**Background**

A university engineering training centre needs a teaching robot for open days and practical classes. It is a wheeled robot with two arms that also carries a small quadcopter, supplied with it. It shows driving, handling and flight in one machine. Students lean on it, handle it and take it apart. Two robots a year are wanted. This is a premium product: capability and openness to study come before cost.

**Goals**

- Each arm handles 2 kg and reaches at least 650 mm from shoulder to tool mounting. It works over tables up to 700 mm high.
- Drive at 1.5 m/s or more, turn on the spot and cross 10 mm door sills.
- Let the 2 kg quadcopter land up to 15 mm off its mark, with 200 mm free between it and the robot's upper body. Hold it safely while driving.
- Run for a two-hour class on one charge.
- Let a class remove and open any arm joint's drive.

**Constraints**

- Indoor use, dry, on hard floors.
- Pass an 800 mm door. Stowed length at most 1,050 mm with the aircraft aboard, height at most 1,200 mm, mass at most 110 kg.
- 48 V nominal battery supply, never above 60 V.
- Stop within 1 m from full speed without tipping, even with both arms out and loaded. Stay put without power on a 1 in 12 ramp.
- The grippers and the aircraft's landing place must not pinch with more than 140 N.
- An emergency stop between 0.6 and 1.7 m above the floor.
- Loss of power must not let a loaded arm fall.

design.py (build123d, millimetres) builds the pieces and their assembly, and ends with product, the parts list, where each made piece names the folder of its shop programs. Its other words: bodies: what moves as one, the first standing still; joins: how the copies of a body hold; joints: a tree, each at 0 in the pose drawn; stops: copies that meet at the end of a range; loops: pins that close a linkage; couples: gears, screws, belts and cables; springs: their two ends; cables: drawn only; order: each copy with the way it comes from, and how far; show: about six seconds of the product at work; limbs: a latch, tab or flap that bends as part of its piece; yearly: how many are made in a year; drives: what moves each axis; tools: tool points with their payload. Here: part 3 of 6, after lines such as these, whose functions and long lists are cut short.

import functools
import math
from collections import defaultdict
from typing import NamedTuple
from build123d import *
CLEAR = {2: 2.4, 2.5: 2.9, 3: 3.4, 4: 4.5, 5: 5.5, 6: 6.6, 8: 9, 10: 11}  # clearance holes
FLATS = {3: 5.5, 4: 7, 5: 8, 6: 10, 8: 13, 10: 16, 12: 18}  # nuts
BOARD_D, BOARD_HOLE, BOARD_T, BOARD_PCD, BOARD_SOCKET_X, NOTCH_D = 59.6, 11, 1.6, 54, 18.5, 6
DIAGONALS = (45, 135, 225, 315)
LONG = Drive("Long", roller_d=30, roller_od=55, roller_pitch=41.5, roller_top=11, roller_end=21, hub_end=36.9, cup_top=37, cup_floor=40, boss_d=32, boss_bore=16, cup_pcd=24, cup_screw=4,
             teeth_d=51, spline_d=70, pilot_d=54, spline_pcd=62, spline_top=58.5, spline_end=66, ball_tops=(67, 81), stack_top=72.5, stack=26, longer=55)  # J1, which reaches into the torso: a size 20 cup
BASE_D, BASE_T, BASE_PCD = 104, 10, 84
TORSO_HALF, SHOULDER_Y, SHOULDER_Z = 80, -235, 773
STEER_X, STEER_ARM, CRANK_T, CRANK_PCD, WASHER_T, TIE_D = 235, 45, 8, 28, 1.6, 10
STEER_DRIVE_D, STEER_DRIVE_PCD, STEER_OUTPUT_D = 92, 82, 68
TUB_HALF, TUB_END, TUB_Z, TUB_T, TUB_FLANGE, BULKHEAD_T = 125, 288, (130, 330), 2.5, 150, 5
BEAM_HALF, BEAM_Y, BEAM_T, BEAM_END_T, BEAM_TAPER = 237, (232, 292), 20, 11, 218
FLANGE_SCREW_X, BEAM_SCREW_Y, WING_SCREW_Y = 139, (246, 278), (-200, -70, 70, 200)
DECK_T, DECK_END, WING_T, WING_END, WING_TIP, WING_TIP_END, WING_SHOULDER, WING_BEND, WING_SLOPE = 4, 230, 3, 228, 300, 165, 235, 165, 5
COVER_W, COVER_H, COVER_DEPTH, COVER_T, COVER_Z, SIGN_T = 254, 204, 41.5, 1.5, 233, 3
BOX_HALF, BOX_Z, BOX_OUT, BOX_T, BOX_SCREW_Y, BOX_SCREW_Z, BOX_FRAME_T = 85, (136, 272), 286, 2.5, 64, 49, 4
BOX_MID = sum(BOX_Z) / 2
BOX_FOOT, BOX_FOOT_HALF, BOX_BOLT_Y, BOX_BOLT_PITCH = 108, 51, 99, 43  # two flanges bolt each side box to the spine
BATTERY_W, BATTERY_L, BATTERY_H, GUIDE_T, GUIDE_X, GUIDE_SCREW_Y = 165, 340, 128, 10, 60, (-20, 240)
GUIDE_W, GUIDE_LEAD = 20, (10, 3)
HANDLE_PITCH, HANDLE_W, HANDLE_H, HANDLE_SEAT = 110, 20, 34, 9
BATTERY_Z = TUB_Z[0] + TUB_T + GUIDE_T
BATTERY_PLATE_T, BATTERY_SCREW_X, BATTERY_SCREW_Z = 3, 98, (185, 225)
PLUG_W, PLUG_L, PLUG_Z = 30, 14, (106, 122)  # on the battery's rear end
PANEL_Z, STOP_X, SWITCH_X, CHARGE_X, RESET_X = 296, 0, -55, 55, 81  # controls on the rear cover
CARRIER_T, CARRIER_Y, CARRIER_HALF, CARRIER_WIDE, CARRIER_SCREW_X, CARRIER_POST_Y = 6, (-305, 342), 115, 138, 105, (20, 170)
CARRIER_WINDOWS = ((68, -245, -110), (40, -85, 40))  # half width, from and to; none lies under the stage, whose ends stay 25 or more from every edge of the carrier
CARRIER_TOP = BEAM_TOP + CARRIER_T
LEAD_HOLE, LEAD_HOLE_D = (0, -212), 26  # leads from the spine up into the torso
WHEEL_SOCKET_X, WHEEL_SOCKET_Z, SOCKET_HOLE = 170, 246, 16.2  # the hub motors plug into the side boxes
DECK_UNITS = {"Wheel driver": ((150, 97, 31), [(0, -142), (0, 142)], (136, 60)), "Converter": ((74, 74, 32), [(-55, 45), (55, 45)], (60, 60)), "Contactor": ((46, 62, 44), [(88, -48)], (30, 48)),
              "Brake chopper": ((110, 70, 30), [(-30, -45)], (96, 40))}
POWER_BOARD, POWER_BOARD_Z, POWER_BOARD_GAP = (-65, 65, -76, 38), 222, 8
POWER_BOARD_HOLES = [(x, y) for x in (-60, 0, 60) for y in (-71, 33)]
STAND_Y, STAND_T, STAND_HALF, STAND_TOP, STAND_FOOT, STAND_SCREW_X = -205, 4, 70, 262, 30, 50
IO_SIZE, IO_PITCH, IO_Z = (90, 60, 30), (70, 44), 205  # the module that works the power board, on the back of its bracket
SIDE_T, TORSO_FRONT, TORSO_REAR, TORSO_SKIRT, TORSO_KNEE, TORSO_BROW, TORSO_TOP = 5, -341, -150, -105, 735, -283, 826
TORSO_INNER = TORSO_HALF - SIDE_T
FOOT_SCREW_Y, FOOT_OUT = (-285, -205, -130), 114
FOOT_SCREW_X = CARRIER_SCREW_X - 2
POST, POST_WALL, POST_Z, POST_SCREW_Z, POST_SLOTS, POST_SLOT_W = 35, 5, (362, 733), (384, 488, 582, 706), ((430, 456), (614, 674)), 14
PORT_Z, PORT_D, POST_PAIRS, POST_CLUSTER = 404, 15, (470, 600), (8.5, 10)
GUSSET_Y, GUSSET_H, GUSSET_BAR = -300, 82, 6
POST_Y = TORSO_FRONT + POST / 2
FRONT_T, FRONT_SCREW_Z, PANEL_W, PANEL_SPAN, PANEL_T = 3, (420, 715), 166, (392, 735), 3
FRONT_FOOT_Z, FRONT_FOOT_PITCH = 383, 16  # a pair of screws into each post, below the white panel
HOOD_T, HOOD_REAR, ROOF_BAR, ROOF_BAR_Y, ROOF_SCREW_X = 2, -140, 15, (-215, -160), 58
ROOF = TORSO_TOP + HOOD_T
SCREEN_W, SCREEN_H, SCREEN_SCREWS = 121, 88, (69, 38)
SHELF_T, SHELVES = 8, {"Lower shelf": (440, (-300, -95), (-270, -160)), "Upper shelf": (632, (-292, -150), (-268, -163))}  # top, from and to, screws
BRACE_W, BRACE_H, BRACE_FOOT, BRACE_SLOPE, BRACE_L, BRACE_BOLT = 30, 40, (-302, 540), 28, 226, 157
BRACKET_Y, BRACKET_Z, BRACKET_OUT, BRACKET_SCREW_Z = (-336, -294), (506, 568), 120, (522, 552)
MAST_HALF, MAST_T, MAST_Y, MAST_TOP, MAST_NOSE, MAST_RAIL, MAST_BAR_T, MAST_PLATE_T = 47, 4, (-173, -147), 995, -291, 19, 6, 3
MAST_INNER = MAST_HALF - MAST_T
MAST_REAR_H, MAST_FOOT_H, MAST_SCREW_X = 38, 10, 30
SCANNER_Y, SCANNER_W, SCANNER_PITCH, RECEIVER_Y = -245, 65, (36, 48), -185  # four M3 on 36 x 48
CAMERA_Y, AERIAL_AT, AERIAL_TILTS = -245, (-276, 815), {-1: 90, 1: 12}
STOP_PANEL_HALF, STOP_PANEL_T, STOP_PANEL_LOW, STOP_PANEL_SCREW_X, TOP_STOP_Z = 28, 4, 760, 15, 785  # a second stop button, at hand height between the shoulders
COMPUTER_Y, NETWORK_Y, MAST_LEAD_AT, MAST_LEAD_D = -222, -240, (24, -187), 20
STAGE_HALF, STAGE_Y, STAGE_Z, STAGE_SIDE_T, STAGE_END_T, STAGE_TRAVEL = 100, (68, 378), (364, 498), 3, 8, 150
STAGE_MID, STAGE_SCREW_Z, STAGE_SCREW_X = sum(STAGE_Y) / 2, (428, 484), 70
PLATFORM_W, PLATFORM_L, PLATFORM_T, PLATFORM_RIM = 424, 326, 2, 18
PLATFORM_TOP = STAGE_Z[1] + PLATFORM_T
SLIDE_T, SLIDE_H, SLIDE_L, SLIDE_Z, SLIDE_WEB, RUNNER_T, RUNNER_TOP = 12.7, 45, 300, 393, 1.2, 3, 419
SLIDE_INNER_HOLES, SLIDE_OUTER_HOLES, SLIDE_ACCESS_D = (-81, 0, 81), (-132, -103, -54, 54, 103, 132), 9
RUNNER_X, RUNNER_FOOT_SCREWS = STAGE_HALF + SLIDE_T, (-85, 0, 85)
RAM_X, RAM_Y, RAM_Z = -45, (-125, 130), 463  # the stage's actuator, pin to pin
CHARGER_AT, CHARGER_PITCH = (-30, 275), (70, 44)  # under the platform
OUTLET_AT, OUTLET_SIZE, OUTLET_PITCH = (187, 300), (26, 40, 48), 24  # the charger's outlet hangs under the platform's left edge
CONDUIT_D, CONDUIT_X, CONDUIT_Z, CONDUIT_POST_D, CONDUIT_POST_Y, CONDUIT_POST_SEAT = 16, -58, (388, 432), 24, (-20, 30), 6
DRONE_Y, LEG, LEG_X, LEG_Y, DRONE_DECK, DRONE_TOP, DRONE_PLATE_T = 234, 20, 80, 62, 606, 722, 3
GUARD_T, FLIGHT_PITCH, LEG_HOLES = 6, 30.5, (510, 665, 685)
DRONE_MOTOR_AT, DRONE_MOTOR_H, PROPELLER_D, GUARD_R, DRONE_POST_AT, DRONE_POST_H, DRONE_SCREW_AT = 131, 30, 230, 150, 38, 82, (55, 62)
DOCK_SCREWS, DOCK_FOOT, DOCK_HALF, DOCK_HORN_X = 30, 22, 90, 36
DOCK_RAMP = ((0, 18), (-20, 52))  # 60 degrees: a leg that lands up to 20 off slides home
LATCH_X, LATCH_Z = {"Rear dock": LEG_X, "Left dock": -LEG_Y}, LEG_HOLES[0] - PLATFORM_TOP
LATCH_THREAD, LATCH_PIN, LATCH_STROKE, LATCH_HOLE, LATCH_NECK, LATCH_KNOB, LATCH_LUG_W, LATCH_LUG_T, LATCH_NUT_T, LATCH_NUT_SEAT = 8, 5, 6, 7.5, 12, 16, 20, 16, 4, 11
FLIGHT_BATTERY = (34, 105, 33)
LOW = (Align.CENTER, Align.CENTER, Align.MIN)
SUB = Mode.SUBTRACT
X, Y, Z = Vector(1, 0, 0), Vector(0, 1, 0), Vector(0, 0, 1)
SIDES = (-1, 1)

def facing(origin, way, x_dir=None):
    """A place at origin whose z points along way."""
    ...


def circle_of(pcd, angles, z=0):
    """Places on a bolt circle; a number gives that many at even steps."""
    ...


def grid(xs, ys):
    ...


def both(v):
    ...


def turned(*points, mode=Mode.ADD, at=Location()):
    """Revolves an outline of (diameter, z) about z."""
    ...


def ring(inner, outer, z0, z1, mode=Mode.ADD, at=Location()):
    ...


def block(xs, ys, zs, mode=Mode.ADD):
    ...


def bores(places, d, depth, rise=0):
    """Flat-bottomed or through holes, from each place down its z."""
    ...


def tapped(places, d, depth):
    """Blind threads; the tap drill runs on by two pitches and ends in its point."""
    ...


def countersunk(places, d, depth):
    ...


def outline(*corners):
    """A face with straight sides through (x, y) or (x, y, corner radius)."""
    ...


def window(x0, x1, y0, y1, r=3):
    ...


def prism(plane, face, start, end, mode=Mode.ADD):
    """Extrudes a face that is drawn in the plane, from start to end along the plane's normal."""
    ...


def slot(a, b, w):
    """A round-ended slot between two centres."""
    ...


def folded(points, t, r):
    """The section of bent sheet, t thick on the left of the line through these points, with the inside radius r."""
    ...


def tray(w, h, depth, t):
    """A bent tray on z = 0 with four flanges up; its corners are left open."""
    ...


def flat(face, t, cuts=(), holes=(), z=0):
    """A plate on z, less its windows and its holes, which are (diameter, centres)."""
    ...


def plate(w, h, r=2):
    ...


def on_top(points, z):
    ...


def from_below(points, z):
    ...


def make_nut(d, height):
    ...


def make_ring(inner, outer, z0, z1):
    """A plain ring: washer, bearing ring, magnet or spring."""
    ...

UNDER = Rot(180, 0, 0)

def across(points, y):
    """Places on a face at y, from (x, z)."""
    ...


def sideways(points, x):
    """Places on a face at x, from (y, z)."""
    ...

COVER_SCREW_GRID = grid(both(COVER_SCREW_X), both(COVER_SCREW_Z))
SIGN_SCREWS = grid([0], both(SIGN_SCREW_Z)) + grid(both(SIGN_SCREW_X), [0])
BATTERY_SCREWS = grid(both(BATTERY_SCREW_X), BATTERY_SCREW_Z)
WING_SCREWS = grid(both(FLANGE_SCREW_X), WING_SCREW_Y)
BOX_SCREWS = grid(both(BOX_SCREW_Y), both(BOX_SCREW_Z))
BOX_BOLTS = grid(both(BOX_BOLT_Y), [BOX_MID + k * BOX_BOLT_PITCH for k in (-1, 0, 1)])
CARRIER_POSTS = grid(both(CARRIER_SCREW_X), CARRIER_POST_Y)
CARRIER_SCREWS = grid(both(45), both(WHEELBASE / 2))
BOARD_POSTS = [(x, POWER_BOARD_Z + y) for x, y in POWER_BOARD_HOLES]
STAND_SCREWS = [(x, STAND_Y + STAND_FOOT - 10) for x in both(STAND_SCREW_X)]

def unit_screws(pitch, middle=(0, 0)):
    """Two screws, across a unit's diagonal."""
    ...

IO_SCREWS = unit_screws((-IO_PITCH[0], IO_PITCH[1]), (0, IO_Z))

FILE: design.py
def make_wing():
    root, drop = FLANGE_SCREW_X - 11, (WING_TIP + 5 - WING_BEND) * math.tan(math.radians(WING_SLOPE))
    with BuildPart() as wing:
        prism(Plane.XZ, folded([(root, 0), (WING_BEND, 0), (WING_TIP + 5, -drop)], WING_T, 2 * WING_T), -WING_END, WING_END)
        slope = Plane((WING_BEND, 0, 0), x_dir=X.rotate(Axis.Y, WING_SLOPE), z_dir=Z.rotate(Axis.Y, WING_SLOPE))
        tip, shoulder = WING_TIP - WING_BEND, WING_SHOULDER - WING_BEND
        prism(slope, outline((shoulder, WING_END), (tip, WING_TIP_END), (tip, -WING_TIP_END), (shoulder, -WING_END), (shoulder, -250), (160, -250), (160, 250), (shoulder, 250)), -2, 6, SUB)
        bores(on_top([p for p in WING_SCREWS if p[0] > 0], WING_T), CLEAR[5], WING_T)
    return wing.part


def end_cover():
    with BuildPart() as cover:
        tray(COVER_W, COVER_H, COVER_DEPTH, COVER_T)
        bores(on_top(COVER_SCREW_GRID, COVER_T), CLEAR[5], COVER_T)
    return cover.part


def make_front_cover():
    with BuildPart() as cover:
        add(end_cover())
        bores(on_top(SIGN_SCREWS, COVER_T), 3, COVER_T)
    return cover.part


PANEL_HOLES = {"Stop button": (STOP_X, 22.3), "Main switch": (SWITCH_X, 22.3), "Charge socket": (CHARGE_X, SOCKET_HOLE), "Reset button": (RESET_X, SOCKET_HOLE)}


def make_rear_cover():
    with BuildPart() as cover:
        add(end_cover())
        for x, d in PANEL_HOLES.values():
            bores([Pos(x, PANEL_Z - COVER_Z, COVER_T)], d, COVER_T)
    return cover.part


def make_front_plate():
    with BuildPart() as sign:
        flat(plate(COVER_W + 2, COVER_H + 1), SIGN_T, holes=[(CLEAR[5] + 0.5, COVER_SCREW_GRID), (CLEAR[3], SIGN_SCREWS)])
    return sign.part


def hexagon_spacer(d, flats, length, stud):
    with BuildPart() as spacer:
        with BuildSketch():
            RegularPolygon(flats / 2, 6, major_radius=False)
        extrude(amount=length)
        ring(0, d, -stud, 0)
        bores([Pos(0, 0, length)], d, min(length - 1, 12))
    return spacer.part


def make_cover_spacer():
    return hexagon_spacer(5, 8, COVER_DEPTH - COVER_T, 7)


def make_carrier_spacer():
    return hexagon_spacer(4, 7, BEAM_T - DECK_T, 6)


def make_board_spacer():
    return hexagon_spacer(3, 5.5, POWER_BOARD_GAP, 4)


def make_drone_spacer():
    return hexagon_spacer(3, 5.5, DRONE_POST_H, 5)


def make_side_box():
    low, top = BOX_Z
    with BuildPart() as box:
        prism(Plane.YZ, folded([(BOX_HALF, low), (BOX_HALF, top), (-BOX_HALF, top), (-BOX_HALF, low)], BOX_T, BOX_T), TUB_HALF, BOX_OUT)
        root, foot = TUB_HALF + 2 * BOX_T, [BOX_MID + v for v in both(BOX_FOOT_HALF)]
        block((TUB_HALF, root + BOX_T), both(BOX_HALF), (foot[0] - BOX_T, foot[1] + BOX_T), SUB)  # relief for the flanges' bends
        for half in (Location(), Pos(0, 0, 2 * BOX_MID) * UNDER):
            prism(Plane(half), folded([(TUB_HALF, BOX_FOOT), (TUB_HALF, BOX_HALF - BOX_T), (root + BOX_T, BOX_HALF - BOX_T)], BOX_T, BOX_T), *foot)
        bores(sideways(BOX_BOLTS, TUB_HALF + BOX_T), CLEAR[5], BOX_T)
        bores([Pos(STEER_X, 0, top)], STEER_OUTPUT_D + 3.4, BOX_T)
        bores([Pos(STEER_X, 0, top) * p for p in circle_of(STEER_DRIVE_PCD, 6)], CLEAR[4], BOX_T)
        bores(across([(WHEEL_SOCKET_X, WHEEL_SOCKET_Z)], BOX_HALF), SOCKET_HOLE, 2 * BOX_HALF)
    return box.part


def make_side_box_frame():
    w, h = 2 * (BOX_HALF - BOX_T), BOX_Z[1] - BOX_Z[0] - 2 * BOX_T
    with BuildPart() as frame:
        flat(window(-w / 2, w / 2, 4 - h / 2, h / 2, 3), BOX_FRAME_T, [plate(2 * BOX_SCREW_Y - 18, h - 30, 8)], [(4, BOX_SCREWS)])
    return frame.part


def make_side_box_lid():
    low, top = BOX_Z
    with BuildPart() as lid:
        prism(Plane.XZ, folded([(TUB_HALF + 1, low - 4), (BOX_OUT + 2, low - 4), (BOX_OUT + 2, top)], 2, 2), -BOX_HALF, BOX_HALF)
        bores(sideways([(y, BOX_MID + z) for y, z in BOX_SCREWS], BOX_OUT + 2), CLEAR[4], 2)
    return lid.part


def make_battery():
    """y = 0 is its rear end."""
    with BuildPart() as pack:
        prism(Plane.XZ, window(-BATTERY_W / 2, BATTERY_W / 2, 0, BATTERY_H, 5), 0, BATTERY_L)
        block(both(PLUG_W / 2), (0, PLUG_L), PLUG_Z)  # its keyed plug, which a hand reaches behind the rear cover
        bores([facing((x, 0, BATTERY_H / 2), Y) for x in both(HANDLE_PITCH / 2)], 5, 10)
    return pack.part


def make_battery_guide():
    """Its rear end lifts the pack off the bulkhead's sill."""
    front, rear, (run, rise) = GUIDE_SCREW_Y[0] - 25, TUB_END - 1, GUIDE_LEAD
    with BuildPart() as guide:
        prism(Plane.YZ, outline((front, 0), (rear, 0), (rear, GUIDE_T - rise), (rear - run, GUIDE_T), (front, GUIDE_T)), -GUIDE_W / 2, GUIDE_W / 2)
        bores(from_below([(0, y) for y in GUIDE_SCREW_Y], 0), 4, GUIDE_T)
    return guide.part


def make_battery_plate():
    mid = BATTERY_Z + BATTERY_H / 2
    with BuildPart() as end:
        flat(window(-110, 110, mid - 38, mid + 38, 6), BATTERY_PLATE_T, holes=[(CLEAR[5], BATTERY_SCREWS + [(x, mid) for x in both(HANDLE_PITCH / 2)])])
    return end.part


def make_battery_handle():
    half = HANDLE_PITCH / 2
    with BuildPart() as handle:
        prism(Plane.XZ, outline((-half - 11, 0), (9 - half, 0), (9 - half, HANDLE_H - 8, 8), (half - 9, HANDLE_H - 8, 8), (half - 9, 0), (half + 11, 0), (half + 8, HANDLE_H, 16), (-half - 8, HANDLE_H, 16)), -HANDLE_W / 2, HANDLE_W / 2)
        bores(on_top([(x, 0) for x in both(half)], HANDLE_SEAT), CLEAR[5], HANDLE_SEAT)
        bores(on_top([(x, 0) for x in both(half)], HANDLE_SEAT), 10, 0, rise=HANDLE_H)
    return handle.part


def finned_unit(size, pitch):
    """A cased unit that stands on z = 0, with a terminal strip along one side."""
    w, d, h = size
    with BuildPart() as unit:
        prism(Plane.XY, plate(w, d, 3), 0, h)
        block(both(w / 2 - 12), (d / 2 - 11, d / 2), (h * 0.55, h), SUB)
        with Locations((0, -6, h)):
            with GridLocations(8, 0, int(w / 8) - 2, 1):
                Box(4, d - 24, 8, mode=SUB)
        bores(from_below(unit_screws(pitch), 0), 4, 9)
    return unit.part


def make_wheel_driver():
    return finned_unit(*DECK_UNITS["Wheel driver"][::2])


def make_converter():
    return finned_unit(*DECK_UNITS["Converter"][::2])


def make_brake_chopper():
    return finned_unit(*DECK_UNITS["Brake chopper"][::2])


def make_io_module():
    return finned_unit(IO_SIZE, IO_PITCH)


def make_contactor():
    (w, d, h), _, pitch = DECK_UNITS["Contactor"]
    with BuildPart() as contactor:
        prism(Plane.XY, plate(w, d, 5), 0, 10)
        ring(0, w - 4, 10, h - 8)
        with Locations(*[(0, y, h - 8) for y in both(11)]):
            Cylinder(4, 8, align=LOW)
        bores(from_below(unit_screws(pitch), 0), 4, 9)
    return contactor.part


def make_power_board():
    with BuildPart() as board:
        flat(window(*POWER_BOARD, 2), BOARD_T, holes=[(3.2, POWER_BOARD_HOLES)])
    return board.part


def make_board_bracket():
    floor = TUB_Z[0] + TUB_T
    with BuildPart() as bracket:
        prism(Plane.YZ, folded([(STAND_Y, STAND_TOP), (STAND_Y, floor), (STAND_Y + STAND_FOOT, floor)], STAND_T, STAND_T), -STAND_HALF, STAND_HALF)
        bores(across(BOARD_POSTS, STAND_Y), 3, STAND_T)
        bores(across(IO_SCREWS, STAND_Y), CLEAR[4], STAND_T)
        bores(from_below(STAND_SCREWS, floor), 4, STAND_T)
    return bracket.part


def make_stop_button():
    """z = 0 is the panel's front."""
    with BuildPart() as button:
        turned((0, -47), (21.5, -47), (21.5, -13), (22, -13), (22, 0), (29.5, 0), (29.5, 11), (20, 11), (20, 20), (40, 22), (40, 32), (30, 39), (0, 39))
    return button.part


def make_reset_button():
    with BuildPart() as button:
        turned((0, -24), (15, -24), (15, -10), (16, -10), (16, 0), (18, 0), (18, 2), (12, 2), (12, 3), (0, 3))
    return button.part


def make_main_switch():
    with BuildPart() as switch:
        turned((0, -40), (21.5, -40), (21.5, -13), (22, -13), (22, 0), (29.5, 0), (29.5, 10), (0, 10))
        block(both(3), both(13), (10, 24))
    return switch.part


def make_charge_socket():
    with BuildPart() as socket:
        turned((0, -16), (16, -16), (16, 0), (19, 0), (19, 2), (15, 2), (15, 8), (12.5, 8), (12.5, 0), (0, 0))
    return socket.part


def make_wheel_socket():
    with BuildPart() as socket:  # socket and plug are drawn as one
        turned((0, -14), (16, -14), (16, 0), (19, 0), (19, 2), (15, 2), (15, 4), (18, 4), (18, 12), (14, 13), (12, 22), (0, 22))
    return socket.part


def make_panel_ring():
    return make_ring(22, 29, 0, 6)


def make_socket_ring():
    return make_ring(16, 21, 0, 3)


def grommet_for(d, t):
    with BuildPart() as grommet:
        turned((d - 6, -2), (d, -2), (d + 2, 0), (d, 0), (d, t), (d + 5, t), (d + 5, t + 2), (d - 6, t + 2))
    return grommet.part


def make_grommet():
    return grommet_for(LEAD_HOLE_D, DECK_T)


# ================================================================ carrier and torso
FOOT_SCREWS = grid(both(FOOT_SCREW_X), FOOT_SCREW_Y)
RUNNER_SCREWS = grid(both(CARRIER_WIDE - 8), [STAGE_MID + y for y in RUNNER_FOOT_SCREWS])
CONDUIT_POSTS = grid([CONDUIT_X], CONDUIT_POST_Y)
BRACE_END = 10  # mitred upright, ahead of its front bolt
BRACE_AT = Pos(0, *BRACE_FOOT) * Rot(BRACE_SLOPE, 0, 0)  # y along the brace
BRACE_BOLTS = [tuple((BRACE_AT * Pos(0, s, 0)).position)[1:] for s in (0, BRACE_BOLT)]
BRACKET_BOLTS = [(POST_Y, z) for z in BRACKET_SCREW_Z] + BRACE_BOLTS[:1]
ROOF_BAR_Z = TORSO_TOP - ROOF_BAR / 2
CLUSTER_SCREWS = [(y, z + dz) for z in POST_SCREW_Z[1:3] for y, dz in grid(both(POST_CLUSTER[0]), both(POST_CLUSTER[1]))]  # from the post's middle
STOP_PANEL_Y, STOP_PANEL_SCREWS = ROOF_BAR_Y[1] + ROOF_BAR / 2, [(x, ROOF_BAR_Z) for x in both(STOP_PANEL_SCREW_X)]
SHELF_SCREWS = [(y, top - SHELF_T / 2) for top, _, ys in SHELVES.values() for y in ys]
BROW = Vector(0, TORSO_BROW - TORSO_FRONT, TORSO_TOP - TORSO_KNEE)
SCREEN_AT = facing(Vector(0, TORSO_FRONT, TORSO_KNEE) + BROW.normalized() * 53, X.cross(BROW), X)  # on the hood's inside

def make_carrier():
    front, rear = CARRIER_Y
    with BuildPart() as carrier:
        right = [(CARRIER_HALF, front, 6), (CARRIER_HALF, 50, 6), (CARRIER_WIDE, 75, 6), (CARRIER_WIDE, rear, 6)]
        flat(outline(*right, *[(-x, y, r) for x, y, r in right[::-1]]), CARRIER_T, [window(-half, half, y0, y1, 12) for half, y0, y1 in CARRIER_WINDOWS],
             [(CLEAR[8], CARRIER_SCREWS), (5, FOOT_SCREWS + RUNNER_SCREWS + CONDUIT_POSTS)])
        countersunk(on_top(CARRIER_POSTS, CARRIER_T), 4, CARRIER_T)
    return carrier.part


def make_torso_side_left():
    low, bend = CARRIER_TOP, CARRIER_TOP + 2.5 * SIDE_T
    shoulder = [(SHOULDER_Y + p.position.X, SHOULDER_Z + p.position.Y) for p in circle_of(BASE_PCD, DIAGONALS)]
    with BuildPart() as side:
        with BuildSketch(Plane.YZ.offset(TORSO_INNER)):
            add(outline((TORSO_FRONT, POST_Z[0]), (CARRIER_Y[0] - 4, POST_Z[0]), (CARRIER_Y[0] - 4, bend + 3), (CARRIER_Y[0] + 2, bend + 3), (CARRIER_Y[0] + 2, bend), (TORSO_SKIRT, bend), (TORSO_SKIRT, 500, 6), (TORSO_REAR, 512, 6),
                        (TORSO_REAR, TORSO_TOP, 3), (TORSO_BROW, TORSO_TOP, 5), (TORSO_FRONT, TORSO_KNEE)))
            for cut in (outline((-294, 780, 2), (-329, 726, 2), (-294, 726, 2)), outline((-218, 707, 4), (-304, 707, 4), (-304, 604, 4)), outline((-176, 708, 4), (-283, 582, 6), (-283, 510, 6), (-176, 510, 6)),
                        window(-283, -196, 448, 492, 5), window(-182, -122, 448, 488, 5), window(-281, -222, 386, 424, 5), window(-205, -122, 386, 424, 5),
                        *(slot((POST_Y, a), (POST_Y, b), POST_SLOT_W) for a, b in POST_SLOTS)):
                add(cut, mode=SUB)
            holes = [(CLEAR[6], shoulder), (5, BRACE_BOLTS), (6, [AERIAL_AT]), (LONG.spline_d + 0.6, [(SHOULDER_Y, SHOULDER_Z)]), (PORT_D, [(POST_Y, PORT_Z)]),
                     (CLEAR[3], [(POST_Y + y, z) for y, z in CLUSTER_SCREWS + grid(both(6.5), POST_PAIRS)]),
                     (CLEAR[5], [(POST_Y, z) for z in POST_SCREW_Z + BRACKET_SCREW_Z] + [(y, ROOF_BAR_Z) for y in ROOF_BAR_Y[1:]]), (CLEAR[4], SHELF_SCREWS)]
            for d, centres in holes:
                with Locations(*centres):
                    Circle(d / 2, mode=SUB)
        extrude(amount=SIDE_T)
        prism(Plane.XZ, folded([(TORSO_INNER, bend), (TORSO_INNER, low), (FOOT_OUT, low)], SIDE_T, SIDE_T + 2), -TORSO_SKIRT, -CARRIER_Y[0] - 2)
        bores(on_top([p for p in FOOT_SCREWS if p[0] > 0], low + SIDE_T), CLEAR[5], SIDE_T)
        countersunk(sideways([(ROOF_BAR_Y[0], ROOF_BAR_Z)], TORSO_HALF), 5, SIDE_T)  # under the arm's flange
    return side.part


def make_torso_side_right():
    with BuildPart() as side:
        add(mirror(make_torso_side_left(), Plane.YZ, mode=Mode.PRIVATE))
    return side.part


def gusset(w, h, t, corner, bar):
    """An open triangle for the inside of a bend, with its right angle at the origin."""
    with BuildPart() as part:
        flat(outline((corner, 0), (w, 0), (w, 3), (3, h), (0, h), (0, corner)), t, [outline((bar, bar + 2, 2), (w - 1.5 * bar, bar + 2, 2), (bar, h * (w - 2 * bar) / w, 1))], z=-t / 2)
    return part.part


def make_torso_gusset():
    return gusset(FOOT_OUT - TORSO_HALF, GUSSET_H, SIDE_T, SIDE_T + 2, GUSSET_BAR)


def make_torso_post():
    """About its own middle; drilled alike on both sides, so that one post serves left and right."""
    with BuildPart() as post:
        flat(plate(POST, POST, 3), POST_Z[1] - POST_Z[0], [plate(POST - 2 * POST_WALL, POST - 2 * POST_WALL, 0)], z=POST_Z[0])
        for s in SIDES:
            bores(sideways([(0, z) for z in POST_SCREW_Z + BRACKET_SCREW_Z], s * POST / 2), 5, POST_WALL)
            bores(sideways(CLUSTER_SCREWS, s * POST / 2), 3, POST_WALL)
        bores(sideways([(0, PORT_Z)], POST / 2), PORT_D, POST)
        for a, b in POST_SLOTS:
            prism(Plane.YZ, slot((0, a), (0, b), POST_SLOT_W), -POST, POST, SUB)
        bores(across([(0, z) for z in FRONT_SCREW_Z], -POST / 2), 4, POST_WALL)
        bores(across(grid(both(FRONT_FOOT_PITCH / 2), [FRONT_FOOT_Z]), -POST / 2), 3, POST_WALL)
    return post.part


FRONT_SCREWS = grid(both(TORSO_INNER - POST / 2), FRONT_SCREW_Z)
FRONT_FOOT_SCREWS = [(x + dx, FRONT_FOOT_Z) for x, dx in grid(both(TORSO_INNER - POST / 2), both(FRONT_FOOT_PITCH / 2))]


def make_torso_front():
    with BuildPart() as front:
        flat(window(-TORSO_HALF, TORSO_HALF, POST_Z[0], TORSO_KNEE - 1, 2), FRONT_T, [window(-42, 42, a, a + 90, 10) for a in (410, 515, 620)], [(CLEAR[3], FRONT_FOOT_SCREWS)])
        countersunk(on_top(FRONT_SCREWS, FRONT_T), 4, FRONT_T)
    return front.part


def make_white_panel():
    with BuildPart() as panel:
        flat(window(-PANEL_W / 2, PANEL_W / 2, *PANEL_SPAN, 1), PANEL_T)
    return panel.part


ROOF_SCREWS = grid(both(ROOF_SCREW_X), ROOF_BAR_Y)
MAST_MID = sum(MAST_Y) / 2
MAST_FOOT_SCREWS = [(x, MAST_MID) for x in both(MAST_SCREW_X)]


def make_hood():
    with BuildPart() as hood:
        prism(Plane.YZ, folded([(TORSO_FRONT, TORSO_KNEE), (TORSO_BROW, TORSO_TOP), (HOOD_REAR, TORSO_TOP)], HOOD_T, 3), -TORSO_HALF, TORSO_HALF)
        prism(Plane(SCREEN_AT), plate(SCREEN_W + 0.8, SCREEN_H + 0.8, 1), -1, 3, SUB)
        bores([SCREEN_AT * Pos(x, y, HOOD_T) for x, y in grid(*map(both, SCREEN_SCREWS))], CLEAR[3], HOOD_T)
        bores(on_top(ROOF_SCREWS + MAST_FOOT_SCREWS, ROOF), CLEAR[4], HOOD_T)
        bores([Pos(0, CAMERA_Y, ROOF)], CLEAR[6], HOOD_T)
        bores([Pos(*MAST_LEAD_AT, ROOF)], MAST_LEAD_D, HOOD_T)
    return hood.part


def make_hood_grommet():
    return grommet_for(MAST_LEAD_D, HOOD_T)


def make_roof_bar():
    with BuildPart() as bar:
        block(both(TORSO_INNER), both(ROOF_BAR / 2), both(ROOF_BAR / 2))
        tapped([facing((s * TORSO_INNER, 0, 0), s * X) for s in SIDES], 5, 8)
        bores(on_top([(s * x, 0) for s in SIDES for x in (ROOF_SCREW_X, MAST_SCREW_X)], ROOF_BAR / 2), 4, ROOF_BAR)
        bores(across([(x, 0) for x, _ in STOP_PANEL_SCREWS], ROOF_BAR / 2), 4, ROOF_BAR)
    return bar.part


def make_stop_panel():
    with BuildPart() as panel:
        flat(window(-STOP_PANEL_HALF, STOP_PANEL_HALF, STOP_PANEL_LOW, TORSO_TOP - 1, 5), STOP_PANEL_T, holes=[(CLEAR[4], STOP_PANEL_SCREWS), (PANEL_HOLES["Stop button"][1], [(0, TOP_STOP_Z)])])
    return panel.part


def make_screen():
    with BuildPart() as screen:
        flat(plate(SCREEN_W, SCREEN_H, 1), HOOD_T + 1)
        flat(plate(2 * SCREEN_SCREWS[0] + 10, SCREEN_H + 2), 5, holes=[(3, grid(*map(both, SCREEN_SCREWS)))], z=-5)
        flat(plate(100, 60), 7, z=-12)
        block(both(54), (-29, 36), (HOOD_T + 0.6, 4), SUB)  # the glass lies back from its frame
    return screen.part


CLEVIS_SCREWS = both(19)
COMPUTER_PITCH, NETWORK_PITCH = (90, 80), (80, 40)


def shelf(name, cuts, holes):
    top, (front, rear), screws = SHELVES[name]
    with BuildPart() as part:
        flat(window(-TORSO_INNER, TORSO_INNER, front, rear, 2), SHELF_T, cuts, holes, top - SHELF_T)
        for s in SIDES:
            tapped(sideways([(y, top - SHELF_T / 2) for y in screws], s * TORSO_INNER), 4, 9)
    return part.part


def make_lower_shelf():
    return shelf("Lower shelf", [window(-55, 55, -205, -145, 8), window(-10, 55, -133, -107, 8), window(-28, 28, -285, -222, 8)],
                 [(CLEAR[4], unit_screws(NETWORK_PITCH, (0, NETWORK_Y))), (4, [(RAM_X + x, RAM_Y[0]) for x in CLEVIS_SCREWS])])


def make_upper_shelf():
    return shelf("Upper shelf", [window(-32, 32, -275, -160, 8)], [(CLEAR[4], unit_screws(COMPUTER_PITCH, (0, COMPUTER_Y)))])


def make_computer():
    return finned_unit((110, 100, 62), COMPUTER_PITCH)


def make_network_switch():
    return finned_unit((100, 62, 30), NETWORK_PITCH)


def make_torso_brace():
    """y runs along it from its front bolt."""
    with BuildPart() as brace:
        prism(Plane.XZ, plate(BRACE_W, BRACE_H, 2), BRACE_END - BRACE_L, BRACE_H)
        prism(Plane.XZ, plate(BRACE_W - 4, BRACE_H - 4, 0), BRACE_END - BRACE_L, BRACE_H, SUB)
        split(bisect_by=Plane((0, -BRACE_END, 0), z_dir=Y.rotate(Axis.X, -BRACE_SLOPE)), keep=Keep.TOP)
        bores(sideways([(0, 0), (BRACE_BOLT, 0)], BRACE_W / 2), CLEAR[5], BRACE_W)
    return brace.part


def make_brace_bracket():
    """Alike on both sides of x = 0, so that one serves left and right."""
    half = (BRACKET_OUT - TORSO_HALF) / 2
    with BuildPart() as bracket:
        prism(Plane.YZ, window(*BRACKET_Y, *BRACKET_Z, 3), -half, half)
        prism(Plane.YZ, window(POST_Y + 11, 0, BRACKET_Z[0] + 5, BRACKET_Z[1] + 5, 3), -BRACE_W / 2 - 0.2, BRACE_W / 2 + 0.2, SUB)
        prism(Plane.XZ, window(7 - half, half - 7, BRACKET_SCREW_Z[0] + 6, BRACKET_SCREW_Z[1] - 6, 2), -POST_Y - 12, 400, SUB)
        bores(sideways(BRACKET_BOLTS, half), CLEAR[5], 2 * half)
    return bracket.part


def make_brace_sleeve():
    return make_ring(CLEAR[5], 14, 2.05 - BRACE_W / 2, BRACE_W / 2 - 2.05)  # keeps a bolt from crushing the tube


def make_washer_m4():
    return make_ring(4.3, 9, 0, 0.8)


def make_washer_m5():
    return make_ring(5.3, 10, 0, 1)


def make_dock_nut():
    return make_nut(4, 5)


def make_brace_washer():
    return make_ring(CLEAR[5], 14, 0, (BRACKET_OUT - TORSO_HALF - BRACE_W) / 2)


# ================================================================ mast and sensors
MAST_REAR_Y, MAST_FRONT_Y = MAST_MID, MAST_NOSE + MAST_BAR_T / 2
MAST_SIDE_SCREWS = [(MAST_MID + y, ROOF + MAST_FOOT_H / 2) for y in both(7)] + [(MAST_REAR_Y, MAST_TOP - z) for z in (10, MAST_REAR_H - 7)] + [(MAST_FRONT_Y + 1, MAST_TOP - MAST_RAIL / 2)]
MAST_TOP_SCREWS = grid(both(MAST_SCREW_X + 4), (MAST_REAR_Y, MAST_FRONT_Y + 1))
SCANNER_SCREWS = grid(*(both(v / 2) for v in SCANNER_PITCH))
RECEIVER_SCREWS = [(x, RECEIVER_Y) for x in both(24)]


def make_mast_side():
    (front, rear), low = MAST_Y, MAST_TOP - MAST_RAIL
    with BuildPart() as side:
        flat(outline((rear, ROOF), (rear, MAST_TOP, 2), (MAST_NOSE, MAST_TOP, 2), (MAST_NOSE, low, 2), (front, low, 3), (front, ROOF)), MAST_T,
             [slot((MAST_MID, ROOF + 22), (MAST_MID, 905), 13), *(slot((MAST_MID + y, 922), (MAST_MID + y, 953), 5) for y in both(5)), slot((-268, low + 10), (-190, low + 10), 7)], [(CLEAR[3], MAST_SIDE_SCREWS), (4, grid([MAST_MID + y for y in both(7.5)], [z for _, z in MAST_SIDE_SCREWS[2:4]]))])
    return side.part


def make_mast_foot():
    with BuildPart() as foot:
        flat(plate(2 * MAST_INNER, MAST_Y[1] - MAST_Y[0], 0), MAST_FOOT_H, holes=[(CLEAR[4], [(x, 0) for x in both(MAST_SCREW_X)])])
        for s in SIDES:
            tapped(sideways([(y, MAST_FOOT_H / 2) for y in both(7)], s * MAST_INNER), 3, 7)
    return foot.part


def mast_bar(height, cuts, screws):
    """Lies flat: y = 0 is its top edge."""
    with BuildPart() as bar:
        flat(window(-MAST_INNER, MAST_INNER, -height, 0, 0), MAST_BAR_T, cuts, z=-MAST_BAR_T / 2)
        for s in SIDES:
            tapped(sideways([(-y, 0) for y in screws], s * MAST_INNER), 3, 7.5)
        tapped([facing((x, 0, 0), Y) for x in both(MAST_SCREW_X + 4)], 3, 4)
    return bar.part


def make_mast_rear_bar():
    return mast_bar(MAST_REAR_H, [window(x - 6, x + 6, -30, -9, 3) for x in (-21, 0, 21)], (10, MAST_REAR_H - 7))


def make_mast_front_bar():
    with BuildPart() as bar:
        add(mast_bar(MAST_RAIL, [window(-16, 16, -14, -5, 3)], (MAST_RAIL / 2,)))
        bores(on_top([(x, -MAST_RAIL / 2) for x in both(24)], MAST_BAR_T / 2), 4, MAST_BAR_T)
    return bar.part


def make_mast_plate():
    with BuildPart() as top:
        flat(window(-MAST_HALF, MAST_HALF, MAST_NOSE, MAST_Y[1], 2), MAST_PLATE_T, holes=[(CLEAR[3], MAST_TOP_SCREWS + RECEIVER_SCREWS), (7, [(12, RECEIVER_Y)])])
        countersunk(on_top([(x, SCANNER_Y + y) for x, y in SCANNER_SCREWS], MAST_PLATE_T), 3, MAST_PLATE_T)
    return top.part


def make_scanner_body():
    half = SCANNER_W / 2
    with BuildPart() as body:
        prism(Plane.XY, plate(SCANNER_W, SCANNER_W, 6), 0, 33)
        chamfer(body.edges().group_by(Axis.Z)[-1], 5)
        ring(0, 46, 33, 39)
        with Locations(*[Rot(0, 0, a) * Pos(half, y, 22) for a in (0, 180, 270) for y in range(-21, 22, 6)]):
            Box(9, 2.6, 28, mode=SUB)  # cooling fins
        ring(0, 13, half - 1, half + 12, at=facing((0, 0, 14), Y))  # M12 plug
        bores(from_below(SCANNER_SCREWS, 0), 3, 6)
    return body.part


def make_scanner_dome():
    with BuildPart() as dome:
        with Locations((0, 0, 39)):
            Sphere(21, arc_size1=0, align=LOW)
    return dome.part


def make_receiver():
    with BuildPart() as case:
        loft([plate(82, 44, 6), Pos(0, 0, 7) * plate(74, 40, 6), Pos(0, 0, 14) * plate(56, 34, 6)], ruled=True)
        prism(Plane.YZ, window(-13, 1, 7.5, 12, 1), -41, -26, SUB)  # service port
        bores(from_below([(x, 0) for x, _ in RECEIVER_SCREWS], 0), 3, 6)
    return case.part


def make_receiver_knob():
    with BuildPart() as knob:
        turned((0, 14), (11, 14), (11, 24), (15, 25), (15, 30), (0, 30))
    return knob.part


def make_camera_base():
    with BuildPart() as base:
        prism(Plane.XY, plate(46, 42, 8), 0, 13)
        turned((14.1, 13), (10.1, 13), (10.1, 8), (14.1, 8), (14.1, 5), (0, 5), (0, 13), mode=SUB)
        bores(from_below([(0, 0)], 0), 6, 4.5)  # tripod thread, 1/4-20
    return base.part


def make_camera_yoke():
    with BuildPart() as yoke:
        turned((0, 5.1), (14, 5.1), (14, 7.9), (10, 7.9), (10, 13.1), (28, 13.1), (28, 26), (0, 26))
        prism(Plane.XZ, outline((-10, 17), (-24, 30), (-24, 52), (-16, 52), (-16, 33), (-8, 26)), -7, 7)
        turned((0, 24), (20, 24), (20, 15.1), (8, 15.1), (8, 11), (11, 11), (11, 8), (0, 8), at=facing((0, 0, 50), -X))
    return yoke.part


def make_camera_head():
    with BuildPart() as head:
        prism(Plane.XZ, window(-15, 15, 37, 63, 8), -20, 22)
        ring(0, 20, 22, 26, at=facing((0, 0, 50), -Y))
        turned((0, 15), (8.1, 15), (8.1, 11.1), (11.1, 11.1), (11.1, 7.9), (0, 7.9), mode=SUB, at=facing((0, 0, 50), -X))
    return head.part


def make_aerial():
    """Its stud runs along z from the panel; the blade is folded along x."""
    with BuildPart() as aerial:  # the stud's 1/4-36 thread is drawn as M6
        turned((0, -SIDE_T), (6, -SIDE_T), (6, 0), (11, 0), (11, 14), (9.5, 14), (9.5, 41), (0, 41))
        turned((0, 0), (9, 0), (9, 18), (12.5, 20), (11, 116), (7, 120), (0, 120), at=facing((0, 0, 36), X))
    return aerial.part


# ================================================================ landing stage; y = 0 is its middle
STAGE_L = STAGE_Y[1] - STAGE_Y[0]
STAGE_END_AT = (STAGE_L - STAGE_END_T) / 2
STAGE_SIDE_SCREWS = grid(both(STAGE_END_AT), STAGE_SCREW_Z)
PLATFORM_SCREWS = grid(both(STAGE_SCREW_X), both(STAGE_END_AT))
DOCKS = [Pos(0, DRONE_Y, PLATFORM_TOP) * Rot(0, 0, a) * Pos(0, -reach - LEG / 2 - 1, 0) for a, reach in ((0, LEG_Y), (90, LEG_X), (180, LEG_Y), (270, LEG_X))]
CHARGER_SCREWS = unit_screws((CHARGER_PITCH[0], -CHARGER_PITCH[1]), CHARGER_AT)
OUTLET_SCREWS = grid([0], both(OUTLET_PITCH / 2))
OUTLET_HOLES = [(OUTLET_AT[0] + x, OUTLET_AT[1] + y) for x, y in OUTLET_SCREWS]
DOCK_HOLES = [at * Pos(x, -DOCK_FOOT + 4, 0) for at in DOCKS for x in both(DOCK_SCREWS)]
DOCK_KINDS = ("Dock", "Left dock", "Rear dock", "Dock")
LATCH_SEATS = {name: facing((x, -LATCH_LUG_T, LATCH_Z), -Y, X) for name, x in LATCH_X.items()}
LATCHES = {name: at * LATCH_SEATS[name] for name, at in zip(DOCK_KINDS, DOCKS) if name in LATCH_SEATS}


def make_stage_runner():
    half = SLIDE_L / 2
    with BuildPart() as runner:
        prism(Plane.XZ, folded([(RUNNER_X, RUNNER_TOP), (RUNNER_X, CARRIER_TOP), (CARRIER_WIDE, CARRIER_TOP)], RUNNER_T, RUNNER_T), -half, half)
        for y0, y1 in ((-122, -110), (-96, -66), (-45, 45), (66, 96), (110, 122)):
            prism(Plane.YZ, window(y0, y1, 374, 410, 4), RUNNER_X, RUNNER_X + RUNNER_T, SUB)
        bores(sideways([(y, SLIDE_Z) for y in SLIDE_OUTER_HOLES], RUNNER_X + RUNNER_T), CLEAR[4], RUNNER_T)
        bores(on_top([(CARRIER_WIDE - 8, y) for y in RUNNER_FOOT_SCREWS], CARRIER_TOP + RUNNER_T), CLEAR[5], RUNNER_T)
    return runner.part


def make_runner_gusset():
    return gusset(CARRIER_WIDE - RUNNER_X - RUNNER_T, RUNNER_TOP - CARRIER_TOP - RUNNER_T, RUNNER_T, RUNNER_T, 3.5)


def slide_member(half_section, web_x, holes, access):
    """A rolled channel with plain holes in its web; the screws of the other member pass through its access holes."""
    with BuildPart() as member:
        prism(Plane.XZ, outline(*half_section, *[(x, -z) for x, z in half_section[::-1]]), -SLIDE_L / 2, SLIDE_L / 2)
        for d, ys in ((CLEAR[4], holes), (SLIDE_ACCESS_D, access)):
            bores(sideways([(y, 0) for y in ys], web_x), d, SLIDE_WEB)
    return member.part


def make_slide_outer():
    """x = 0 is the moving face."""
    h, web = SLIDE_H / 2, SLIDE_T - SLIDE_WEB  # the middle member and the rows of balls are drawn as ledges
    return slide_member([(SLIDE_T, h), (1, h), (1, 12.1), (3.9, 12.1), (3.9, 17.1), (8.1, 17.1), (8.1, 12.1), (web, 12.1)], SLIDE_T, SLIDE_OUTER_HOLES, SLIDE_INNER_HOLES)


def make_slide_inner():
    return slide_member([(0, 12), (4, 12), (4, 17), (8, 17), (8, 12 - SLIDE_WEB), (SLIDE_WEB, 12 - SLIDE_WEB)], SLIDE_WEB, SLIDE_INNER_HOLES, SLIDE_OUTER_HOLES)


def make_stage_side():
    half = STAGE_L / 2 + 2
    with BuildPart() as side:
        flat(window(-half, half, *STAGE_Z, 2), STAGE_SIDE_T, [window(-135, -45, 438, 466, 3), window(-25, 135, 438, 470, 3)], [(CLEAR[4], STAGE_SIDE_SCREWS + [(y, SLIDE_Z) for y in SLIDE_INNER_HOLES]), (4, [(y, 424) for y in both(15)])])
    return side.part


def make_stage_end():
    half, (low, top) = STAGE_HALF - STAGE_SIDE_T, STAGE_Z
    with BuildPart() as end:
        flat(window(-half, half, low, top, 0), STAGE_END_T, [outline((-78, low + 14, 8), (78, low + 14, 8), (78, top - 16, 4), (62, top - 16), (62, top - 10, 3), (-62, top - 10, 3), (-62, top - 16), (-78, top - 16, 4))], z=-STAGE_END_T / 2)
        for s in SIDES:
            tapped(sideways([(z, 0) for z in STAGE_SCREW_Z], s * half), 4, 9)
        tapped([facing((x, top, 0), Y) for x in both(STAGE_SCREW_X)], 4, 9)
    return end.part


def make_platform():
    """Drawn rim up; it is fitted rim down."""
    with BuildPart() as platform:
        tray(PLATFORM_W, PLATFORM_L, PLATFORM_RIM, PLATFORM_T)
        for a in (-145, -40, 65):
            prism(Plane.YZ, slot((a, 11.5), (a + 80, 11.5), 5), -PLATFORM_W, PLATFORM_W, SUB)
        for s in SIDES:
            for cut in (slot((s * 104, 11.5), (s * 159, 11.5), 5), window(*sorted((s * 46, s * 80)), 8.5, 14.5, 1)):
                prism(Plane.XZ, cut, -PLATFORM_L, PLATFORM_L, SUB)
        bores(across([(s * x, 11.5) for s in SIDES for x in (39, 87)], PLATFORM_L / 2), 3, PLATFORM_L)
        bores(across([(0, 36)], PLATFORM_L / 2), 54, PLATFORM_L)  # an arch in each end
        bores(on_top(PLATFORM_SCREWS + [(-RAM_X + x, RAM_Y[1] - STAGE_MID) for x in CLEVIS_SCREWS] + [(-x, y - STAGE_MID) for x, y in CHARGER_SCREWS + OUTLET_HOLES], PLATFORM_T), CLEAR[4], PLATFORM_T)
        bores(on_top([(p.position.X, p.position.Y - STAGE_MID) for p in DOCK_HOLES], PLATFORM_T), CLEAR[4], PLATFORM_T)
    return platform.part


def clevis(d, height):
    with BuildPart() as part:
        prism(Plane.XZ, outline((-26, 0), (26, 0), (26, 8), (14, 8), (14, height + 8), (8.1, height + 8), (8.1, 8), (-8.1, 8), (-8.1, height + 8), (-14, height + 8), (-14, 8), (-26, 8)), -9, 9)
        bores(on_top([(x, 0) for x in CLEVIS_SCREWS], 8), d, 8)
        bores(sideways([(0, height)], 14), 6.2, 14)
        bores(sideways([(0, height)], -14), 6, 14)
    return part.part


def make_fixed_clevis():
    return clevis(CLEAR[4], RAM_Z - SHELVES["Lower shelf"][0])


def make_stage_clevis():
    return clevis(4, STAGE_Z[1] - RAM_Z)


def make_ram_case():
    """z runs from its rear pin along the rod."""
    with BuildPart() as case:
        turned((0, -8), (16, -8), (16, 14), (34, 14), (34, 232), (20.1, 232), (20.1, 70 + STAGE_TRAVEL), (26, 70 + STAGE_TRAVEL), (26, 60), (0, 60))
        prism(Plane.XY, slot((0, 0), (40, 0), 38), 14, 52)
        ring(0, 36, 52, 125, at=Pos(40, 0, 0))
        bores([facing((8, 0, 0), X)], 6.1, 16)
    return case.part


def make_ram_rod():
    length = RAM_Y[1] - RAM_Y[0]
    with BuildPart() as rod:
        turned((0, 60), (25.9, 60), (25.9, 70), (20, 70), (20, length - 14), (16, length - 14), (16, length + 8), (0, length + 8))
        bores([facing((8, 0, length), X)], 6.1, 16)
    return rod.part


def make_dock_charger():
    return finned_unit((90, 60, 46), CHARGER_PITCH)


def make_charger_outlet():
    """Hangs below z = 0."""
    w, d, h = OUTLET_SIZE
    with BuildPart() as outlet:
        prism(Plane.XY, plate(w, d, 3), -h, 0)
        bores(on_top(OUTLET_SCREWS, 0), 4, 9)
    return outlet.part


def make_conduit_post():
    """The conduit's fixed end is tied down on two of these."""
    top = CONDUIT_Z[0] - CONDUIT_D / 2 - CARRIER_TOP
    with BuildPart() as post:
        turned((CLEAR[5], 0), (CONDUIT_POST_D, 0), (CONDUIT_POST_D, top), (10, top), (10, CONDUIT_POST_SEAT), (CLEAR[5], CONDUIT_POST_SEAT))
        block(both(CONDUIT_POST_D), both(2.5), (top - 7, top - 4), SUB)  # for the tie
    return post.part


def make_dock():
    """A fence whose two ramps centre two of the drone's legs; y = 0 faces them."""
    foot, (back, top) = DOCK_RAMP
    with BuildPart() as dock:
        prism(Plane.XZ, window(-DOCK_HALF, DOCK_HALF, 14, 30, 2), 0, 16)
        for s in SIDES:
            x = s * DOCK_SCREWS
            block((x - 8, x + 8), (-12, 0), (0, 14))
            block((x - 8, x + 8), (-DOCK_FOOT - 2, 0), (0, 6))
            prism(Plane.YZ, outline(foot, (back, top), (back - 4, top), (-16, 28), (-16, foot[1])), *sorted((s * DOCK_HORN_X, s * DOCK_HALF)))
        block(both(16), (-16, 0), (30, 42))
        prism(Plane.YZ, outline(foot, (back, top), (1, top), (1, foot[1])), -DOCK_HALF, DOCK_HALF, SUB)
        for x in (-55, 0, 55):
            prism(Plane.XZ, window(x - 11, x + 11, 18.5, 25.5, 2), 8, 16, SUB)
        bores(on_top([(x, -DOCK_FOOT + 4) for x in both(DOCK_SCREWS)], 6), CLEAR[4], 6)
        bores(on_top([(x, -DOCK_FOOT + 4) for x in both(DOCK_SCREWS)], 30), 10, 24)
    return dock.part


def latch_dock(name):
    """A dock with a lug for an indexing plunger, whose nut lies in a pocket."""
    x, seat = LATCH_X[name], LATCH_SEATS[name]
    with BuildPart() as dock:
        add(make_dock())
        block((x - LATCH_LUG_W / 2, x + LATCH_LUG_W / 2), (-LATCH_LUG_T, 0), (0, DOCK_RAMP[0][1]))
        bores([seat], LATCH_THREAD + 0.4, LATCH_LUG_T)
        with BuildSketch(Plane(seat).offset(-LATCH_NUT_SEAT)) as pocket:
            RegularPolygon(FLATS[LATCH_THREAD] / 2 + 0.2, 6, major_radius=False)
        extrude(pocket.sketch, LATCH_NUT_SEAT - LATCH_LUG_T, mode=SUB)
    return dock.part


def make_rear_dock():
    return latch_dock("Rear dock")


def make_left_dock():
    return latch_dock("Left dock")


def make_latch_body():
    """z = 0 is the face of its collar."""
    bore = LATCH_PIN + 0.06
    with BuildPart() as body:
        with BuildSketch():
            RegularPolygon(6, 6, major_radius=False)
        extrude(amount=5)
        ring(0, LATCH_THREAD, -LATCH_LUG_T, LATCH_NECK)
        bores([Pos(0, 0, LATCH_NECK)], bore, LATCH_NECK + LATCH_LUG_T)
        bores([Location()], bore + 1.4, LATCH_STROKE + 2)
    return body.part


def make_latch_pin():
    tip, collar = -LATCH_LUG_T - LATCH_STROKE, -LATCH_STROKE
    with BuildPart() as pin:
        turned((0, tip), (LATCH_PIN - 1, tip), (LATCH_PIN, tip + 0.5), (LATCH_PIN, LATCH_NECK), (9, LATCH_NECK), (9, LATCH_NECK + 6), (LATCH_KNOB, LATCH_NECK + 9), (LATCH_KNOB, LATCH_NECK + 13), (0, LATCH_NECK + 14))
        ring(0, LATCH_PIN + 1.4, collar - 2, collar)
    return pin.part


def make_latch_nut():
    return make_nut(LATCH_THREAD, LATCH_NUT_T)


# ================================================================ the drone that the stage carries; x = y = 0 is its middle
DRONE_SCREWS = grid(*map(both, DRONE_SCREW_AT))
DRONE_POSTS = grid(both(DRONE_POST_AT), both(DRONE_POST_AT))
DRONE_MOTORS = [Rot(0, 0, a) * Pos(DRONE_MOTOR_AT * math.sqrt(2), 0, DRONE_TOP + DRONE_PLATE_T) for a in DIAGONALS]
FLIGHT_SCREWS = grid(both(FLIGHT_PITCH / 2), both(FLIGHT_PITCH / 2))
MOTOR_SCREWS = [(x, 0) for x in both(9.5)]
CLAW_AT = [Rot(0, 0, a) * Pos(-LEG_X - 4, 0, DRONE_TOP - 22) for a in (0, 180)]


def make_drone_cage():
    with BuildPart() as cage:
        for x, y in grid(both(LEG_X), both(LEG_Y)):
            block((x - LEG / 2, x + LEG / 2), (y - LEG / 2, y + LEG / 2), (PLATFORM_TOP, DRONE_TOP))
        for low, top in ((DRONE_DECK, DRONE_DECK + 16), (DRONE_TOP - 14, DRONE_TOP)):
            flat(plate(2 * LEG_X + 12, 2 * LEG_Y + 12, 0), top - low, [plate(2 * LEG_X - 12, 2 * LEG_Y - 12, 0)], z=low)
        flat(plate(2 * LEG_X, 70, 0), 4, holes=[(CLEAR[3], grid(both(22), (0,))), (6, [(30, 0)])], z=DRONE_DECK)
        for x, y in grid(both(LEG_X), both(LEG_Y)):
            block((x - 7, x + 7), (y - 7, y + 7), (PLATFORM_TOP, DRONE_TOP), SUB)
        bores(sideways(grid(both(LEG_Y), LEG_HOLES), LEG_X + LEG / 2), 4, 2 * LEG_X + LEG)
        bores(across(grid(both(LEG_X), LEG_HOLES), LEG_Y + LEG / 2), 4, 2 * LEG_Y + LEG)
        bores([Pos(0, -DRONE_Y, 0) * at for at in LATCHES.values()], LATCH_HOLE, LATCH_LUG_T + LATCH_STROKE)
        bores(on_top(DRONE_SCREWS + grid(both(LEG_X), both(20)), DRONE_TOP), CLEAR[3], 14)
    return cage.part


def make_drone_frame():
    reach = DRONE_MOTOR_AT * math.sqrt(2)
    with BuildPart() as frame:
        with BuildSketch():
            add(plate(2 * LEG_X + 20, 2 * LEG_Y + 20, 6))
            for a in DIAGONALS:
                add(Rot(0, 0, a) * slot((60, 0), (reach, 0), 30))
                add(Rot(0, 0, a) * slot((125, 0), (reach - 28, 0), 14), mode=SUB)
            add(plate(20, 44, 6), mode=SUB)
            with Locations(*DRONE_SCREWS, *DRONE_POSTS, *FLIGHT_SCREWS):
                Circle(1.5, mode=SUB)
            with Locations(*[tuple((at * Pos(*p)).position)[:2] for at in DRONE_MOTORS for p in MOTOR_SCREWS], *grid(both(LEG_X), both(20))):
                Circle(CLEAR[3] / 2, mode=SUB)
        extrude(amount=DRONE_PLATE_T)
    return frame.part


def make_propeller_guard():
    """Lies between the frame's arm and the motor; x points outward."""
    with BuildPart() as guard:
        with BuildSketch():
            with BuildLine():
                CenterArc((0, 0), GUARD_R, -62, 124)
                offset(amount=3)
            make_face()
            Circle(16)
            for a in (-58, 0, 58):
                add(Rot(0, 0, a) * slot((0, 0), (GUARD_R, 0), 5))
        extrude(amount=GUARD_T)
        bores(on_top(MOTOR_SCREWS, GUARD_T), CLEAR[3], GUARD_T)
    return guard.part


def make_drone_motor_stator():
    with BuildPart() as stator:
        turned((7, 0), (27, 0), (27, 5), (25, 6), (10, 6), (10, 9), (22, 9), (22, 24), (3.05, 24), (3.05, 3), (7, 3))
        bores(from_below(MOTOR_SCREWS, 0), 3, 5)
    return stator.part


def make_drone_motor_bell():
    top = DRONE_MOTOR_H
    with BuildPart() as bell:
        turned((0, 1.5), (6, 1.5), (6, 2.9), (3, 2.9), (3, 24.1), (6, 24.1), (6, top - 4), (22.5, top - 4), (22.5, 7), (28, 7), (28, top - 4), (22, top), (12, top), (12, top + 6), (6, top + 6), (6, top + 22), (0, top + 22))
    return bell.part


def make_propeller_nut():
    return make_nut(6, 7)


def make_flight_controller():
    with BuildPart() as stack:
        flat(plate(38, 38, 3), 5, holes=[(CLEAR[3], FLIGHT_SCREWS)])
        flat(plate(24, 36, 2), 12, z=5)
    return stack.part


def propeller_of(hand):
    with BuildPart() as propeller:
        ring(0, 15, 0, 8)
        for a in (0, 180):
            loft([Rot(0, 0, a) * Plane.YZ.offset(x).location * Pos(0, 4) * Rot(0, 0, hand * twist) * Face(Wire(Edge.make_ellipse(chord / 2, thick / 2)))
                  for x, chord, thick, twist in ((4, 9, 4, 20), (35, 27, 3, 18), (75, 22, 2.4, 11), (PROPELLER_D / 2, 9, 1.6, 7))])
        ring(0, 6.1, 0, 8, SUB)
    return propeller.part


def make_propeller():
    return propeller_of(1)


def make_reverse_propeller():
    return propeller_of(-1)


def make_scanner_plate():
    with BuildPart() as top:
        flat(plate(2 * DRONE_POST_AT + 14, 2 * DRONE_POST_AT + 14, 5), DRONE_PLATE_T, holes=[(CLEAR[3], DRONE_POSTS + SCANNER_SCREWS)])
    return top.part


def make_drone_camera():
    """Hangs below z = 0."""
    with BuildPart() as camera:
        prism(Plane.XY, plate(76, 66, 3), -36, 0)
        for z in (-28, -14):
            with GridLocations(76, 22, 2, 2):
                with Locations((0, 0, z)):
                    Box(4, 14, 6, mode=SUB)
        turned((0, -36), (44, -36), (44, -50), (26, -52), (26, -78), (0, -78))
        bores(on_top(grid(both(22), (0,)), 0), 3, 7)
    return camera.part


def make_drone_battery():
    with BuildPart() as pack:
        prism(Plane.XY, plate(*FLIGHT_BATTERY[:2], 4), 0, FLIGHT_BATTERY[2])
    return pack.part

def make_drone_claw():
    """A servo gripper that hangs under the cage's top rail."""
    with BuildPart() as claw:  # its fingers are drawn fixed
        block((-12, 12), both(30), (4, 8))
        block((-10, 10), both(24), (-2, 4))
        block((-10, 10), both(20), (-16, 4))
        for s in SIDES:
            prism(Plane.YZ, outline(*[(s * y, z) for y, z in ((22, 4), (30, 4), (34, -16), (26, -38), (12, -42), (12, -37), (22, -33), (27, -16))]), -8, 8)
        bores(on_top([(4, y) for y in both(20)], 8), 3, 9)
    return claw.part


# ================================================================ where each copy goes, what it moves with, and when it is fitted
PLACES, BODIES = defaultdict(list), {"chassis": []}
JOINTS, JOINS, COUPLES, LOOPS, STOPS, SPRINGS, DRIVES, TOOLS, LIMBS, CABLES = ([] for _ in range(10))
STANDARDS = {"Cap screw": "ISO4762", "Button screw": "ISO7380", "Countersunk screw": "ISO10642"}
CAP, BUTTON, SUNK = STANDARDS
SCREWS = {}


def put(piece, at=Location(), body="chassis"):
    PLACES[piece].append(at)
    copy = f"{piece}-{len(PLACES[piece])}"
    BODIES.setdefault(body, []).append(copy)
    return copy


def point(at, *p):
    return [round(v, 3) for v in (at * Pos(*p or (0, 0, 0))).position]


def way(at, v):
    return [round(c, 5) + 0.0 for c in (at * Pos(v)).position - at.position]


def fit(copies, direction=None, travel=60):
    step = {"put": [copies] if isinstance(copies, str) else list(copies)}
    return step | {"from": list(direction), "travel": travel} if direction is not None else step


def group(name, steps, direction, travel):
    return [{"group": name, "steps": steps}, fit("@" + name, direction, travel)]


def screw_in(kind, d, length, places, body="chassis", travel=4):
    """Puts a screw at each place, and gives the steps that drive them."""
    name, ways = f"{kind} M{d}x{length}", defaultdict(list)
    SCREWS[name] = {"bought": f"{STANDARDS[kind]} M{d}x{length}", "finish": "blackened steel" if (kind, d) == (CAP, 6) else "zinc steel"}
    for at in places:
        ways[tuple(way(at, Z))].append(put(name, at, body))
    return [fit(copies, direction, length + travel) for direction, copies in ways.items()]


def joint(name, kind, on, moves, at, axis=Z, **more):
    JOINTS.append({"name": name, "type": kind, "on": on, "moves": moves, "at": point(at), "axis": way(at, axis), **more})
